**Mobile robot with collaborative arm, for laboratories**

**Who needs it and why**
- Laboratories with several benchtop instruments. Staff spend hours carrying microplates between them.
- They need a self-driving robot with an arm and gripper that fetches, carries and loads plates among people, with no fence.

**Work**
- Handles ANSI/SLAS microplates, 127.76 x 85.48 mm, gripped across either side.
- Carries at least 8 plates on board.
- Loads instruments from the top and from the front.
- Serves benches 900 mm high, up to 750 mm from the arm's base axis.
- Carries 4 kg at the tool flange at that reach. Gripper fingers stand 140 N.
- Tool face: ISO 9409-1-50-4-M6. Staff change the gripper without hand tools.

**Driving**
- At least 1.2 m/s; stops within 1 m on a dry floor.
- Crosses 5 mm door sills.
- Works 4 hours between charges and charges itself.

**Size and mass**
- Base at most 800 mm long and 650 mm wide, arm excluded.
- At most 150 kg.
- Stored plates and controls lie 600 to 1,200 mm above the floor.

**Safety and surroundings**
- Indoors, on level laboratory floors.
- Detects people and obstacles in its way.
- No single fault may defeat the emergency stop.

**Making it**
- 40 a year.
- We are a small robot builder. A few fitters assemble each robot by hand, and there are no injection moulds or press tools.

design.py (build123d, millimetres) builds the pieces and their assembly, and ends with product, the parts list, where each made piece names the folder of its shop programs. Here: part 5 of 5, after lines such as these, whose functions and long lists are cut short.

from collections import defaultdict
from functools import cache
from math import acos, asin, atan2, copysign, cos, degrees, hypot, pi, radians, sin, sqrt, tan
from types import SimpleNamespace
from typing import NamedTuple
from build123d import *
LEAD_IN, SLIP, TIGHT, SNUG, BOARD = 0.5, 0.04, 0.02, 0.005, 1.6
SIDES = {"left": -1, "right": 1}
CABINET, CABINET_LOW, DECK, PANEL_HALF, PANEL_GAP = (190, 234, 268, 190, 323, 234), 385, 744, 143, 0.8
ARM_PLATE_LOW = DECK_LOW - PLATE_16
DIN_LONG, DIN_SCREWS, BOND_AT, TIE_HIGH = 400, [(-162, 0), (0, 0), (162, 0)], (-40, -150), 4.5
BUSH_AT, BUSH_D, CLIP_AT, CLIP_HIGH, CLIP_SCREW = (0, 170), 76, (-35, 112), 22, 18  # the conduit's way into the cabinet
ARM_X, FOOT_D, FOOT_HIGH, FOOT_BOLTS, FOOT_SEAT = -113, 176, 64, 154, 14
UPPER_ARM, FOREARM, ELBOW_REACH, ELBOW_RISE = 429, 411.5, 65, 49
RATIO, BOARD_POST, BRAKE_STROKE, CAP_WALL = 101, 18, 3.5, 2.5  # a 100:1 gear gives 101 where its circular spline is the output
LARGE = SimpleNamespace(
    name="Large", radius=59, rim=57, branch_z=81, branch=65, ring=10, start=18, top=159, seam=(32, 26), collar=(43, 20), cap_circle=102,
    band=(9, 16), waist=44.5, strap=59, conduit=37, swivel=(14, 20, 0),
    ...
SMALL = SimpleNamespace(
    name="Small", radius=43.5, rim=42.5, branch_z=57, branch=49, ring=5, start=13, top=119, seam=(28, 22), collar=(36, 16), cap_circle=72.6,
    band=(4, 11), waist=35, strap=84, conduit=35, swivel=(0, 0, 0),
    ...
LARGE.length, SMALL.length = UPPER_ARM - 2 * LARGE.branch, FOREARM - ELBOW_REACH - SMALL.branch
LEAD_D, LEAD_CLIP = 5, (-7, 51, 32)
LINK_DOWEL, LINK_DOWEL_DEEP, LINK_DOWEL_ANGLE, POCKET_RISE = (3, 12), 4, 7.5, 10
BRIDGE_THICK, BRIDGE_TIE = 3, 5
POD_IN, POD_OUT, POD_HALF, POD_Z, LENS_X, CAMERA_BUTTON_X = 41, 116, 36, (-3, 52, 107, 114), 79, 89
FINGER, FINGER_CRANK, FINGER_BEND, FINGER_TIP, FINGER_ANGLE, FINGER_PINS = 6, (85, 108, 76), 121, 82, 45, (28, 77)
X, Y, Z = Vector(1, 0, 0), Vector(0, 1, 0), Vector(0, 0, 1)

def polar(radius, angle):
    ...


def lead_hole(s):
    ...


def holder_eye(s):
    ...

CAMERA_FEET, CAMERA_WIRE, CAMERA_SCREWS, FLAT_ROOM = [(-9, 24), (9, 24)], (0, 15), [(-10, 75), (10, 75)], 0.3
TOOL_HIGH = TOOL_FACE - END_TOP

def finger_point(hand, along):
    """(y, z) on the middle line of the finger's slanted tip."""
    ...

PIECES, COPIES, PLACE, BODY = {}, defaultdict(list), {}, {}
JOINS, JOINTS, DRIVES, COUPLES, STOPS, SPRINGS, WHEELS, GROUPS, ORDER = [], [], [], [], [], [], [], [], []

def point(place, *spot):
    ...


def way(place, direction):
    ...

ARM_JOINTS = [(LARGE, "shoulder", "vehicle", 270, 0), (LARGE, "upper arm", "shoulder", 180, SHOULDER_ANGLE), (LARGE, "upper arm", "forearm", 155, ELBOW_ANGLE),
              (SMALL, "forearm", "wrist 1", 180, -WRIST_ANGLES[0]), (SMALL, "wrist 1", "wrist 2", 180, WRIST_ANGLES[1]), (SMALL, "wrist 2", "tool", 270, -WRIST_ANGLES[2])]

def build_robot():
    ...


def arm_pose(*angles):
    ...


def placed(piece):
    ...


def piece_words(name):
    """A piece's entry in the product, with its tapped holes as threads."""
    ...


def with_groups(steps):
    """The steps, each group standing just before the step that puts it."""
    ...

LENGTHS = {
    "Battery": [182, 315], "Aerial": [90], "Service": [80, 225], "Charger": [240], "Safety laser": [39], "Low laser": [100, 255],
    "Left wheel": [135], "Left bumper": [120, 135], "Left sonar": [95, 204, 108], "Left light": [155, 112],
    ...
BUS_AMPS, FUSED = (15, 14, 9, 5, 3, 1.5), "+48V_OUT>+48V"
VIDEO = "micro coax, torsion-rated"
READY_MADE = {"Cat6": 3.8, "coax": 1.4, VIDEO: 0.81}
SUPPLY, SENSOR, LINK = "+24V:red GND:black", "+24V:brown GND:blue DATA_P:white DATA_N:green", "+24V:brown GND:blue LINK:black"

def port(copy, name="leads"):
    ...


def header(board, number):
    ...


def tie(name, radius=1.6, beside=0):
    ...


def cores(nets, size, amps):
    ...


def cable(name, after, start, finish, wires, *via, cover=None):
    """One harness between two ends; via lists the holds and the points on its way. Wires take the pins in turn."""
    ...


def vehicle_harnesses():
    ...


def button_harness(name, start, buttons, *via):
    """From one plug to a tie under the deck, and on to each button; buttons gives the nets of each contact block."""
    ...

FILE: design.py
def cabinet_harnesses():
    at = lambda text, number=1: port(f"{text.split('.')[0]}-{number}", text.split(".")[1])
    heavy, bus, light = cores("BATTERY:red GND:black", "AWG10 silicone", 32), cores("+48V:orange GND:black", "2.5 mm2 silicone", 15), cores(SUPPLY, "0.75 mm2", 1.5)
    stop, coil = cores("STOP_1A:yellow STOP_1B:white STOP_2A:green STOP_2B:brown", "AWG24", 0.05), cores("COIL:violet GND:black TEST:yellow MIRROR:white", "AWG22", 0.3)
    for name, start, finish, wires, *via in (
            ("Cabinet supply", "Core unit.power", "Fuse block.supply", cores("BATTERY:red GND:black", "AWG8 silicone", 40), (-114, -48, 460), (-119, -96, 520)),
            ("Arm supply", "Fuse block.arm", "Arm converter.supply", heavy, (-85, -138, 555), (-40, -130, 600)),
            ("Contactor supply", "Arm converter.out", "Contactor.supply", bus, (-30, -88, 664)),
            ("Arm stop", "Safety controller.arm", "Arm controller.stop", stop, (-25, 80, 570), (-52, 80, 530)),
            ("Gripper supply", "Safety controller.gripper", "Link master.port", light, (-12, 112, 645)),
            ("Service supply", "Fuse block.service", "Service converter.supply", cores("BATTERY:red GND:black", "1.5 mm2", 7.5), (-55, -115, 530), (-10, -80, 560), tie("service supply", 3), (-12, 10, 578)),
            ("Link supply", "Service converter.link", "Link master.supply", light, (-25, 55, 700), (-22, 128, 680)),
            ("Switch supply", "Service converter.switch", "Network switch.supply", light, (-15, 50, 662), (-8, 105, 662)),
            ("Safety supply", "Service converter.safety", "Safety controller.supply", cores(SUPPLY, "0.75 mm2", 2), (-15, 55, 632)),
            ("Fan supply", "Service converter.fan", "Fan.leads", cores(SUPPLY, "0.5 mm2", 0.2), (-12, 50, 600), (-10, 90, 572), (-30, 165, 570), (-40, 190, 620)),
            ("Controller supply", "Service converter.controller", "Arm controller.supply", light, (-35, 36, 585), (-55, 40, 530)),
            ("Contactor coil", "Safety controller.first", "Contactor.coil", coil, (-45, 50, 688), (-20, -32, 650)),
            ("Vehicle stop", "Core unit.stop", "Safety controller.vehicle", stop, (-105, 25, 480), (-50, 75, 590)),
            ("Vehicle network", "Core unit.network", "Network switch.vehicle", "Cat6", (-110, 60, 480), (-60, 115, 610)),
            ("Controller network", "Arm controller.network", "Network switch.controller", "Cat6", (-70, 118, 545), (-20, 118, 594)),
            ("Link network", "Link master.network", "Network switch.link", "Cat6", (-20, 135, 622))):
        yield cable(name, "Link master-1", at(start), at(finish), wires, *via, cover=None if wires == "Cat6" else "twisted")
    yield cable("Contactor link", "Link master-1", at("Contactor.out"), at("Contactor.supply", 2), bus, (15, -28, 635), cover="twisted")
    yield cable("Drive supply", "Link master-1", at("Contactor.out", 2), at("Arm controller.drives"), bus, (-5, -30, 598), (-60, -64, 535), cover="twisted")
    yield cable("Second coil", "Link master-1", at("Safety controller.second"), at("Contactor.coil", 2), coil, (-35, 50, 674), (-15, -5, 650), cover="twisted")
    band = cores("+24V:black RED:red GREEN:green BLUE:blue", "AWG24", 0.6)
    yield cable("Front band", "@deck", at("Link master.front"), port("LED strip-1", -1), band, (-50, 150, 630), (-110, 175, 670), cover="sleeve")
    yield cable("Rear band", "@deck", at("Link master.rear"), port("LED strip-2", 1), band, (5, 165, 614), (60, 185, 620), (115, 190, 670), cover="sleeve")
    for k, (name, side) in enumerate(SIDES.items(), 1):
        yield cable(f"{name.capitalize()} laser", "@deck", port(f"Side laser-{k}", "link"), at(f"Core unit.{name} laser"), cores("+24V:brown DATA_P:white GND:blue DATA_N:black", "AWG26", 0.2),
                    (-25, side * 200, 606), (-70, side * 195, 650), (-115, side * 170, 645), (-160, side * 120, 615), tie(f"{name} laser"), (-120, side * 80, 410), cover="twisted")
    lug = {"on": "Bonding screw-1", "by": "ring M4", "at": (*BOND_AT, ARM_PLATE_LOW), "out": -X, "row": -Z}
    yield cable("Frame bond", "@arm plate", at("Arm controller.case"), lug, [("PE", "2.5 mm2 green-yellow", 0)], (-45, -150, 540), (-60, -168, 610), (-78, -155, 690))
    yield button_harness("Buttons", at("Safety controller.buttons"), {"Stop button": "TEST_1 STOP_1 TEST_2 STOP_2", "Green button.reset": "+24V RESET"}, (-80, 70, 610), (-145, 20, 520))
    yield button_harness("On and off", at("Core unit.on and off"), {"Red button": "STANDBY OFF", "Green button": "STANDBY ON", "Yellow button": "STANDBY RELEASE", "Key switch": "STANDBY KEY"},
                         (-115, -14, 400), (-165, -32, 500))


def bus_wires(size, amps, rail="+48V"):
    (plus, minus), (high, low) = cores(f"{rail}:red GND:black", f"{size} PTFE flex", amps / 2), cores("CAN_H:yellow CAN_L:green", "AWG28 PTFE flex", 0.1)
    return [plus, plus, high, minus, minus, low]


def bus_harness(name, after, starts, finishes, wires, via, head, tail):
    """One length of the bus with its video cable; starts and finishes give the two plugs at each end.
    The video cable parts from the wires at the first and the last hold, and goes by head and tail."""
    harness, (near, far) = cable(f"{name} bus", after, starts[0], finishes[0], wires, *via, cover="twisted"), LENGTHS[f"{name} video"]
    harness["ends"] |= {"c": starts[1], "d": finishes[1]}
    harness["runs"] += [["c", near, *map(Vector, head), "h1"], [f"h{len(harness['holds'])}", far, *tail, "d"]]
    return harness | {"cables": [{"kind": VIDEO, "d": READY_MADE[VIDEO], "from": "c", "to": "d", "amps": 0.1}]}


def arm_harnesses():
    """Motor and brake leads, and the bus, which goes from board to board through the joints' tubes."""
    joints = [(row[0], f"{row[0].name} %s-{k % 3 + 1}") for k, row in enumerate(ARM_JOINTS)]
    bridges, bushes = [[name for name in PLACE if piece in name] for piece in ("cable bridge", "cable bush")]
    spot = lambda k, *p: point(PLACE[joints[k][1] % "housing"], *p)
    plug = lambda k, number: header(joints[k][1] % "drive board", number) | {"fitted_in_place": True}
    plugs = lambda k, number: (plug(k, number), header(joints[k][1] % "drive board", number + 4) | {"exit": way(PLACE[joints[k][1] % "housing"], X)})
    bridge_z = lambda s: s.floor + BOARD_POST + BOARD + s.bridge
    over = lambda k, share, *angles: [spot(k, *polar(share * joints[k][0].board, a), bridge_z(joints[k][0]) + 13) for a in angles]
    bridge = lambda name, sense: {"tie": name, "at": point(PLACE[name], 0, 0, BRIDGE_TIE), "along": way(PLACE[name], Z * sense)}

    def through_tube(k, sense):
        """The holds at the two ends of the wire tube; sense is 1 toward the cap."""
        bush = bushes[k - 1]
        return [{"by": bush, "at": PLACE[bush].position, "along": way(PLACE[bush], Z * sense)}, bridge(bridges[k + 1], sense)][::sense]

    def through_branch(k, sense):
        """Out of the branch and past the board's edge to a tie on the bridge's post; sense is 1 toward the cap."""
        s = joints[k][0]
        post = f"{s.name} bridge post-{k % 3 * 2 + 1}"
        beside = (s.board_circle + (LARGE if k < 4 else SMALL).bundle) / 2 + 3.4
        hold = {"tie": post, "at": spot(k, beside, 0, bridge_z(s) - 4), "along": way(PLACE[post], Z * sense)}
        return [spot(k, s.board / 2 + 7, 0, s.branch_z + POCKET_RISE), hold][::sense]

    def from_socket(k, to_axis):
        """The video cable's way up from the board, to the tie on the post or on to the one on the axis."""
        s = joints[k][0]
        x, y = s.video
        return [spot(k, x + 8, y, bridge_z(s) - s.bridge + 9), spot(k, x + 6, y - 4, bridge_z(s) + 9)] + over(k, 0.15, -20) * to_axis

    below_deck = [(-85, 0, 545), (ARM_X, 0, ARM_PLATE_LOW - 60)]
    upper_arm = [spot(k, LARGE.branch + 20, 0, LARGE.branch_z + POCKET_RISE) for k in (1, 2)]
    forearm = [point(PLACE["Elbow-1"], *p) for p in ((10, 0, 35), (ELBOW_REACH, 0, ELBOW_RISE))] + [spot(3, SMALL.branch + 20, 0, SMALL.branch_z + POCKET_RISE)]
    ways = [[*below_deck, bridge(bridges[0], -1), bridge(bridges[1], 1), *over(0, 0.18, 185)],
            [*over(0, 0.42, 15), *through_branch(0, -1), *through_tube(1, 1), *over(1, 0.18, 185)],
            [*over(1, 0.42, 15), *through_branch(1, -1), *upper_arm, *through_branch(2, 1), *over(2, 0.3, 325, 270, 215)],
            *[[*over(k - 1, 0.18, 35), *through_tube(k - 1, -1), *forearm * (k == 3), *through_branch(k, 1), *over(k, 0.3, 325, 270, 215)] for k in (3, 4, 5)]]
    for k, (s, copy) in enumerate(joints):
        name, gap, after = f"J{k + 1}", s.board / 2 + 3.8, copy % "output code ring"
        yield cable(f"{name} motor", after, port(copy % "stator"), plug(k, 3), cores("U:red V:white W:black", "AWG16 PTFE" if s is LARGE else "AWG22 PTFE", 11 if s is LARGE else 2.5),
                    spot(k, *lead_hole(s), s.floor + 1), spot(k, *polar(gap - 3, 266), s.floor + 3), spot(k, *polar(gap, 262), s.floor + BOARD_POST), spot(k, *polar(gap - 3, 258), s.floor + 40))
        yield cable(f"{name} brake", after, port(f"Brake solenoid-{k + 1}"), plug(k, 4), cores("+12V:blue BRAKE:white", "AWG26 PTFE", 0.2),
                    spot(k, *polar(gap, 112), s.floor + BOARD_POST), spot(k, *polar(gap - 4, 102), s.floor + 35))
        starts = plugs(k - 1, 2) if k else [port("Arm controller-1", socket) for socket in ("arm", "camera")]
        yield bus_harness(name, copy % "seal ring", starts, plugs(k, 1), bus_wires("AWG18", BUS_AMPS[k]) if k < 4 else bus_wires("AWG24", BUS_AMPS[k], FUSED),
                          ways[k], from_socket(k - 1, k > 2) if k else below_deck, from_socket(k, k < 2)[::-1])
    end, cover = PLACE["End housing-1"], PLACE["Gripper cover-1"]
    into_pod = [point(end, 24, 0, 14), point(end, POD_IN, *CAMERA_WIRE), point(end, 62, 0, 22)]
    slack = [point(end, *p) for p in ((-8, -7, 7), (-20, 0, 8), (-10, 7, 6))]  # lets the tool flange be plugged before it is seated
    yield bus_harness("Tool", "Light ring-1", plugs(5, 2), (header("Tool board-1", 1), port("Camera-1", "video") | {"exit": way(end, Y)}), bus_wires("AWG24", 0.3, FUSED),
                      [*over(5, 0.18, 35), *through_tube(5, -1), *slack], from_socket(5, True), [*into_pod, point(end, LENS_X + 4, 12, 48)])
    yield cable("Camera", "Light ring-1", port("Camera-1", "supply"), header("Tool board-1", 2) | {"fitted_in_place": True}, cores("+12V:red GND:black", "AWG28 PTFE", 0.3), *into_pod[::-1], cover="twisted")
    yield cable("Free button", "Light ring-1", port("Free button-1"), header("Tool board-1", 3), cores("FREE:white GND:black", "AWG28 PTFE", 0.01), point(end, -6, -20, 12))
    yield cable("Camera button", "Light ring-1", port("Camera button-1"), header("Tool board-1", 4) | {"fitted_in_place": True}, cores("VISION:white GND:black", "AWG28 PTFE", 0.01), *into_pod[::-1], cover="twisted")
    yield cable("Gripper link", "Gripper board-1", port("Feed module-1"), header("Gripper board-1", 1) | {"fitted_in_place": True}, cores(LINK, "AWG26 PTFE", 0.6),
                point(cover, 0, 0, -15), point(cover, -4, -2, 10), point(cover, -18, -8, 26))
    yield cable("Grip motor", "Gripper board-1", port("Grip motor-1"), header("Gripper board-1", 2),
                cores("MOTOR_A:red MOTOR_B:black +3V3:brown GND:blue ENC_A:yellow ENC_B:green", "AWG26 PTFE", 0.5), point(cover, -45, 10, 42))

def conduit_harness():
    """The gripper's cable: in corrugated conduit from the cabinet through the deck to the forearm, then bare in two free bows round the wrist."""
    holds = {"deck": {"by": "Conduit clip-1", "at": point(PLACE["Conduit clip-1"], 0, 0, CLIP_HIGH), "along": -X}}
    for s in (LARGE, SMALL):
        for k, along in ((1, -Z), (2, Z)):
            name = f"{s.name} conduit holder-{k}"
            eye = PLACE[name] * holder_eye(s)
            holds[f"h{len(holds)}"] = {"by": name, "at": eye.position, "along": way(eye, along), "after": f"Holder lid-{len(holds)}"}
    holds["wrist"] = {"tie": "Lead clip-1", "at": point(PLACE["Lead clip-1"], *LEAD_CLIP), "along": way(PLACE["Lead clip-1"], -Z)}
    loops = [[], [(-110, 116, 700), (-158, 125, 660), (-165, 135, 560), (-162, 142, 460), (-115, 150, 412), (-65, 160, 460), (-45, 172, 600), (*BUSH_AT, ARM_PLATE_LOW - 15), (*BUSH_AT, DECK), (15, 170, 860)], [],
             [(130, 143, 1112), (205, 110, 1146), (282, 45, 1205), (304, 12, 1285), (259, 16, 1353), (170, 16, 1367), (51, 16, 1337)], [],
             [(-266, 18, 1308), (-328, 52, 1292), (-360, 112, 1250), (-352, 165, 1200), (-318, 200, 1178)], [(-200, 130, 1150), (-190, 90, 1180)]]
    stations, covers = ["a", *holds, "b"], [None, *["conduit 12"] * 4, None, None]
    runs = [{"via": [a, length, *map(Vector, loop), b], **({"cover": cover} if cover else {})} for a, b, length, loop, cover in zip(stations, stations[1:], LENGTHS["Gripper"], loops, covers)]
    lead = {"kind": "3x0.5 PUR robot cable", "d": LEAD_D, "from": "a", "to": "b",  # IO-Link pins of IEC 61131-9
            "cores": [[net, pin, pin, colour, 0.6] for pin, (net, colour) in zip("134", (word.split(":") for word in LINK.split()))]}
    return {"name": "Gripper", "after": "@gripper", "ends": {"a": port("Link master-1", "gripper") | {"fitted_in_place": True}, "b": port("Feed module-1", "link")}, "holds": holds, "runs": runs, "cables": [lead]}


def harnesses():
    return [*vehicle_harnesses(), *cabinet_harnesses(), *arm_harnesses(), conduit_harness()]


if __name__ == "__main__":
    build_robot()
    assembly = Compound(children=[
        *placed("Battery tray"),  # Battery tray
        *placed("Clinch nut M5"),  # Clinch nut M5
        *placed("Tray edge trim"),  # Tray edge trim
        *placed("Chassis side"),  # Chassis side
        *placed("Laser bracket"),  # Laser bracket
        *placed("Rivet"),  # Rivet
        *placed("Skin post"),  # Skin post
        *placed("Cap screw M4x12"),  # Cap screw M4x12
        *placed("Caster plate"),  # Caster plate
        *placed("Pivot block"),  # Pivot block
        *placed("Pivot bush"),  # Pivot bush
        *placed("Countersunk screw M6x25"),  # Countersunk screw M6x25
        *placed("Cap screw M6x16"),  # Cap screw M6x16
        *placed("Spring seat"),  # Spring seat
        *placed("Preload screw"),  # Preload screw
        *placed("Nut M8"),  # Nut M8
        *placed("Cap screw M5x16"),  # Cap screw M5x16
        *placed("Spring cap"),  # Spring cap
        *placed("Wheel spring"),  # Wheel spring
        *placed("Pivot sleeve"),  # Pivot sleeve
        *placed("Swing arm"),  # Swing arm
        *placed("Wheel motor"),  # Wheel motor
        *placed("Wheel motor output"),  # Wheel motor output
        *placed("Stop sleeve"),  # Stop sleeve
        *placed("Cap screw M8x80"),  # Cap screw M8x80
        *placed("Pivot washer"),  # Pivot washer
        *placed("Pivot nut"),  # Pivot nut
        *placed("Button screw M8x35"),  # Button screw M8x35
        *placed("Wheel hub"),  # Wheel hub
        *placed("Tyre"),  # Tyre
        *placed("Caster top"),  # Caster top
        *placed("Caster fork"),  # Caster fork
        *placed("Caster wheel"),  # Caster wheel
        *placed("Button screw M6x12"),  # Button screw M6x12
        *placed("Tie mount"),  # Tie mount
        *placed("Side grommet"),  # Side grommet
        *placed("Aerial"),  # Aerial
        *placed("Button nut"),  # Button nut
        *placed("Low laser"),  # Low laser
        *placed("Cap screw M4x10"),  # Cap screw M4x10
        *placed("Charging contacts"),  # Charging contacts
        *placed("Bumper switch"),  # Bumper switch
        *placed("Sonar"),  # Sonar
        *placed("Bumper buffer"),  # Bumper buffer
        *placed("Bumper stop"),  # Bumper stop
        *placed("Slot post"),  # Slot post
        *placed("Slot floor"),  # Slot floor
        *placed("Button screw M4x8"),  # Button screw M4x8
        *placed("Safety laser"),  # Safety laser
        *placed("Cap screw M5x10"),  # Cap screw M5x10
        *placed("Core unit"),  # Core unit
        *placed("Service socket"),  # Service socket
        *placed("Load bar"),  # Load bar
        *placed("Cap screw M8x20"),  # Cap screw M8x20
        *placed("Floor plate"),  # Floor plate
        *placed("Post"),  # Post
        *placed("Countersunk screw M8x25"),  # Countersunk screw M8x25
        *placed("Floor edge trim"),  # Floor edge trim
        *placed("Floor rail"),  # Floor rail
        *placed("Clinch nut M4"),  # Clinch nut M4
        *placed("Cap screw M4x8"),  # Cap screw M4x8
        *placed("Fan bracket"),  # Fan bracket
        *placed("Fan"),  # Fan
        *placed("Arm controller"),  # Arm controller
        *placed("Fuse block"),  # Fuse block
        *placed("Slot nut"),  # Slot nut
        *placed("Brace"),  # Brace
        *placed("Cap screw M6x12"),  # Cap screw M6x12
        *placed("DIN rail"),  # DIN rail
        *placed("End clamp"),  # End clamp
        *placed("Arm converter"),  # Arm converter
        *placed("Contactor"),  # Contactor
        *placed("Service converter"),  # Service converter
        *placed("Safety controller"),  # Safety controller
        *placed("Network switch"),  # Network switch
        *placed("Link master"),  # Link master
        *placed("Arm plate"),  # Arm plate
        *placed("Dowel"),  # Dowel
        *placed("Panel angle"),  # Panel angle
        *placed("Conduit clip"),  # Conduit clip
        *placed("Large cable bridge"),  # Large cable bridge
        *placed("Button screw M3x10"),  # Button screw M3x10
        *placed("Bonding screw"),  # Bonding screw
        *placed("Countersunk screw M8x35"),  # Countersunk screw M8x35
        *placed("Deck"),  # Deck
        *placed("Button plate"),  # Button plate
        *placed("Landmark"),  # Landmark
        *placed("Stop collar"),  # Stop collar
        *placed("Red button"),  # Red button
        *placed("Green button"),  # Green button
        *placed("Stop button"),  # Stop button
        *placed("Yellow button"),  # Yellow button
        *placed("Key switch"),  # Key switch
        *placed("Key ring"),  # Key ring
        *placed("Conduit bush"),  # Conduit bush
        *placed("Countersunk screw M4x12"),  # Countersunk screw M4x12
        *placed("Foot"),  # Foot
        *placed("Foot washer"),  # Foot washer
        *placed("Foot bolt"),  # Foot bolt
        *placed("Large housing"),  # Large housing
        *placed("Large stator"),  # Large stator
        *placed("Large wave washer"),  # Large wave washer
        *placed("Large rotor shaft"),  # Large rotor shaft
        *placed("Large bearing outer ring"),  # Large bearing outer ring
        *placed("Large bearing inner ring"),  # Large bearing inner ring
        *placed("Large shaft snap ring"),  # Large shaft snap ring
        *placed("Large tube bearing outer ring"),  # Large tube bearing outer ring
        *placed("Large tube bearing inner ring"),  # Large tube bearing inner ring
        *placed("Large tube seal"),  # Large tube seal
        *placed("Large shield"),  # Large shield
        *placed("Large lip seal"),  # Large lip seal
        *placed("Large bore snap ring"),  # Large bore snap ring
        *placed("Large rotor"),  # Large rotor
        *placed("Large wave generator"),  # Large wave generator
        *placed("Large flexspline"),  # Large flexspline
        *placed("Large circular spline"),  # Large circular spline
        *placed("Cap screw M4x35"),  # Cap screw M4x35
        *placed("Large output hub"),  # Large output hub
        *placed("Large wire tube"),  # Large wire tube
        *placed("Countersunk screw M4x16"),  # Countersunk screw M4x16
        *placed("Large friction washer"),  # Large friction washer
        *placed("Large brake star"),  # Large brake star
        *placed("Large brake spring"),  # Large brake spring
        *placed("Large circlip"),  # Large circlip
        *placed("Brake solenoid"),  # Brake solenoid
        *placed("Brake pin"),  # Brake pin
        *placed("Cap screw M2x5"),  # Cap screw M2x5
        *placed("Large motor code ring"),  # Large motor code ring
        *placed("Set screw"),  # Set screw
        *placed("Board post"),  # Board post
        *placed("Large cap post"),  # Large cap post
        *placed("Large drive board"),  # Large drive board
        *placed("Encoder read head"),  # Encoder read head
        *placed("Large bridge post"),  # Large bridge post
        *placed("Cap screw M3x6"),  # Cap screw M3x6
        *placed("Large output code ring"),  # Large output code ring
        *placed("Button screw M3x8"),  # Button screw M3x8
        *placed("Large cable bush"),  # Large cable bush
        *placed("Small housing"),  # Small housing
        *placed("Small stator"),  # Small stator
        *placed("Small wave washer"),  # Small wave washer
        *placed("Small rotor shaft"),  # Small rotor shaft
        *placed("Small bearing outer ring"),  # Small bearing outer ring
        *placed("Small bearing inner ring"),  # Small bearing inner ring
        *placed("Small shaft snap ring"),  # Small shaft snap ring
        *placed("Small tube bearing outer ring"),  # Small tube bearing outer ring
        *placed("Small tube bearing inner ring"),  # Small tube bearing inner ring
        *placed("Small tube seal"),  # Small tube seal
        *placed("Small shield"),  # Small shield
        *placed("Small lip seal"),  # Small lip seal
        *placed("Small bore snap ring"),  # Small bore snap ring
        *placed("Small rotor"),  # Small rotor
        *placed("Small wave generator"),  # Small wave generator
        *placed("Small flexspline"),  # Small flexspline
        *placed("Small circular spline"),  # Small circular spline
        *placed("Cap screw M3x30"),  # Cap screw M3x30
        *placed("Small output hub"),  # Small output hub
        *placed("Small wire tube"),  # Small wire tube
        *placed("Countersunk screw M3x16"),  # Countersunk screw M3x16
        *placed("Small cable bush"),  # Small cable bush
        *placed("Small friction washer"),  # Small friction washer
        *placed("Small brake star"),  # Small brake star
        *placed("Small brake spring"),  # Small brake spring
        *placed("Small circlip"),  # Small circlip
        *placed("Small motor code ring"),  # Small motor code ring
        *placed("Small cap post"),  # Small cap post
        *placed("Small drive board"),  # Small drive board
        *placed("Small bridge post"),  # Small bridge post
        *placed("Small output code ring"),  # Small output code ring
        *placed("Small cable bridge"),  # Small cable bridge
        *placed("Link dowel"),  # Link dowel
        *placed("Large flange"),  # Large flange
        *placed("Countersunk screw M3x12"),  # Countersunk screw M3x12
        *placed("Large seal ring"),  # Large seal ring
        *placed("Elbow"),  # Elbow
        *placed("Large spigot"),  # Large spigot
        *placed("Cap screw M4x25"),  # Cap screw M4x25
        *placed("Large arm tube"),  # Large arm tube
        *placed("Countersunk screw M3x10"),  # Countersunk screw M3x10
        *placed("Large screw band"),  # Large screw band
        *placed("Small spigot"),  # Small spigot
        *placed("Cap screw M3x20"),  # Cap screw M3x20
        *placed("Small arm tube"),  # Small arm tube
        *placed("Small screw band"),  # Small screw band
        *placed("Small flange"),  # Small flange
        *placed("Small seal ring"),  # Small seal ring
        *placed("End housing"),  # End housing
        *placed("Large strap"),  # Large strap
        *placed("Large conduit holder"),  # Large conduit holder
        *placed("Insert"),  # Insert
        *placed("Small strap"),  # Small strap
        *placed("Small conduit holder"),  # Small conduit holder
        *placed("Lead clip"),  # Lead clip
        *placed("Free button"),  # Free button
        *placed("Port plug"),  # Port plug
        *placed("Camera plate"),  # Camera plate
        *placed("Camera"),  # Camera
        *placed("Cap screw M4x14"),  # Cap screw M4x14
        *placed("Camera grommet"),  # Camera grommet
        *placed("Light ring"),  # Light ring
        *placed("Tool flange"),  # Tool flange
        *placed("Tool board post"),  # Tool board post
        *placed("Tool board"),  # Tool board
        *placed("Cap screw M3x12"),  # Cap screw M3x12
        *placed("Rear hood"),  # Rear hood
        *placed("Camera button"),  # Camera button
        *placed("Camera button nut"),  # Camera button nut
        *placed("Front hood"),  # Front hood
        *placed("Bezel"),  # Bezel
        *placed("Camera diffuser"),  # Camera diffuser
        *placed("Tool spacer"),  # Tool spacer
        *placed("Changer head"),  # Changer head
        *placed("Changer pin"),  # Changer pin
        *placed("Cap screw M6x60"),  # Cap screw M6x60
        *placed("Changer ring"),  # Changer ring
        *placed("Lock slider"),  # Lock slider
        *placed("Lock spring"),  # Lock spring
        *placed("Gripper neck"),  # Gripper neck
        *placed("Cap screw M5x20"),  # Cap screw M5x20
        *placed("Feed module"),  # Feed module
        *placed("Status ring"),  # Status ring
        *placed("Gripper cover"),  # Gripper cover
        *placed("Light pipe"),  # Light pipe
        *placed("Gripper post"),  # Gripper post
        *placed("Gripper board"),  # Gripper board
        *placed("Jaw guide"),  # Jaw guide
        *placed("Grip motor"),  # Grip motor
        *placed("Grip motor shaft"),  # Grip motor shaft
        *placed("Cap screw M3x14"),  # Cap screw M3x14
        *placed("Pinion"),  # Pinion
        *placed("Cap screw M4x16"),  # Cap screw M4x16
        *placed("Countersunk screw M3x8"),  # Countersunk screw M3x8
        *placed("Jaw rack"),  # Jaw rack
        *placed("Face plate"),  # Face plate
        *placed("Finger block"),  # Finger block
        *placed("Finger sleeve"),  # Finger sleeve
        *placed("Upper finger"),  # Upper finger
        *placed("Finger pin"),  # Finger pin
        *placed("Cap screw M4x22"),  # Cap screw M4x22
        *placed("Lower finger"),  # Lower finger
        *placed("Holder lid"),  # Holder lid
        *placed("Conduit end"),  # Conduit end
        *placed("Large cap gasket"),  # Large cap gasket
        *placed("Large collar"),  # Large collar
        *placed("Large cap"),  # Large cap
        *placed("Small cap gasket"),  # Small cap gasket
        *placed("Small collar"),  # Small collar
        *placed("Small cap"),  # Small cap
        *placed("Rack front wall"),  # Rack front wall
        *placed("Rack foot plate"),  # Rack foot plate
        *placed("Pin"),  # Pin
        *placed("Rack shelf"),  # Rack shelf
        *placed("Rack cleat"),  # Rack cleat
        *placed("Rack back wall"),  # Rack back wall
        *placed("Button screw M3x14"),  # Button screw M3x14
        *placed("Bumper"),  # Bumper
        *placed("Bumper rib"),  # Bumper rib
        *placed("Bumper ledge"),  # Bumper ledge
        *placed("Nose skin"),  # Nose skin
        *placed("Top rib"),  # Top rib
        *placed("Slot roof"),  # Slot roof
        *placed("Rear strip"),  # Rear strip
        *placed("Battery"),  # Battery
        *placed("Battery door"),  # Battery door
        *placed("Door rib"),  # Door rib
        *placed("Door stop"),  # Door stop
        *placed("Thumb screw"),  # Thumb screw
        *placed("Cap screw M3x10"),  # Cap screw M3x10
        *placed("Left side skin"),  # Left side skin
        *placed("Side rib"),  # Side rib
        *placed("Side stay"),  # Side stay
        *placed("Skin magnet"),  # Skin magnet
        *placed("Light board"),  # Light board
        *placed("Nut M3"),  # Nut M3
        *placed("Lens ring"),  # Lens ring
        *placed("Disc cover"),  # Disc cover
        *placed("Magnet"),  # Magnet
        *placed("Right side skin"),  # Right side skin
        *placed("Hatch"),  # Hatch
        *placed("End shell"),  # End shell
        *placed("Shell ledge"),  # Shell ledge
        *placed("Diffuser tape"),  # Diffuser tape
        *placed("Diffuser"),  # Diffuser
        *placed("LED strip"),  # LED strip
        *placed("Top strip"),  # Top strip
        *placed("Strip tab"),  # Strip tab
        *placed("Side panel"),  # Side panel
        *placed("Side laser"),  # Side laser
        *placed("Laser guard"),  # Laser guard
    ])

    over_nest = arm_pose(148, -29.6, 52.1, -39.6, -0.8, -138.5)
    product = {
        "name": "Mobile laboratory manipulator",
        "yearly": 40,
        "pieces": {name: piece_words(name) for name in COPIES},
        "bodies": {body: [name for name in BODY if BODY[name] == body] for body in dict.fromkeys(BODY.values())},
        "joins": JOINS,
        "joints": JOINTS,
        "stops": STOPS,
        "couples": COUPLES,
        "springs": SPRINGS,
        "drives": DRIVES,
        "tools": [{"on": "Tool flange-1", "at": point(PLACE["Tool flange-1"], 0, 0, TOOL_HIGH), "payload_kg": 4}],
        "rolls": {"along": [-1, 0, 0], "wheels": WHEELS},
        "order": with_groups(ORDER),
        "harnesses": harnesses(),
        "show": [
            {"move": {"roll": 500, "grip": 150}, "seconds": 1.2},
            {"move": over_nest | {"grip": 0}, "seconds": 1.5},
            {"move": arm_pose(148, -27.7, 41.5, -48.3, -0.8, -138.5), "seconds": 0.4},
            {"move": {"grip": 23}, "seconds": 0.3},
            {"move": over_nest, "seconds": 0.4},
            {"move": arm_pose(78, -41, 32, -97, -9, -177), "seconds": 1},
            {"move": {"grip": 0}, "seconds": 0.3},
            {"move": arm_pose(60, -35, 55, -10, -35, -60), "seconds": 0.9},
            {"move": arm_pose(0, 0, 0, 0, 0, 0), "seconds": 0.8}],
        "spec": {"grams": 135000,  # an estimate: vehicle 62 kg, arm 22.6 kg, the rest from its parts
                 "volts": 25.6, "mates": [["Tool flange-1", "PCD 50"]],
                 "loads": [{"on": "Upper finger-1", "newtons": 140, "way": way(PLACE["Upper finger-1"], X),
                            "at": point(PLACE["Upper finger-1"], FINGER_CRANK[2], *finger_point(-1, sum(FINGER_PINS) / 2))}]},
    }
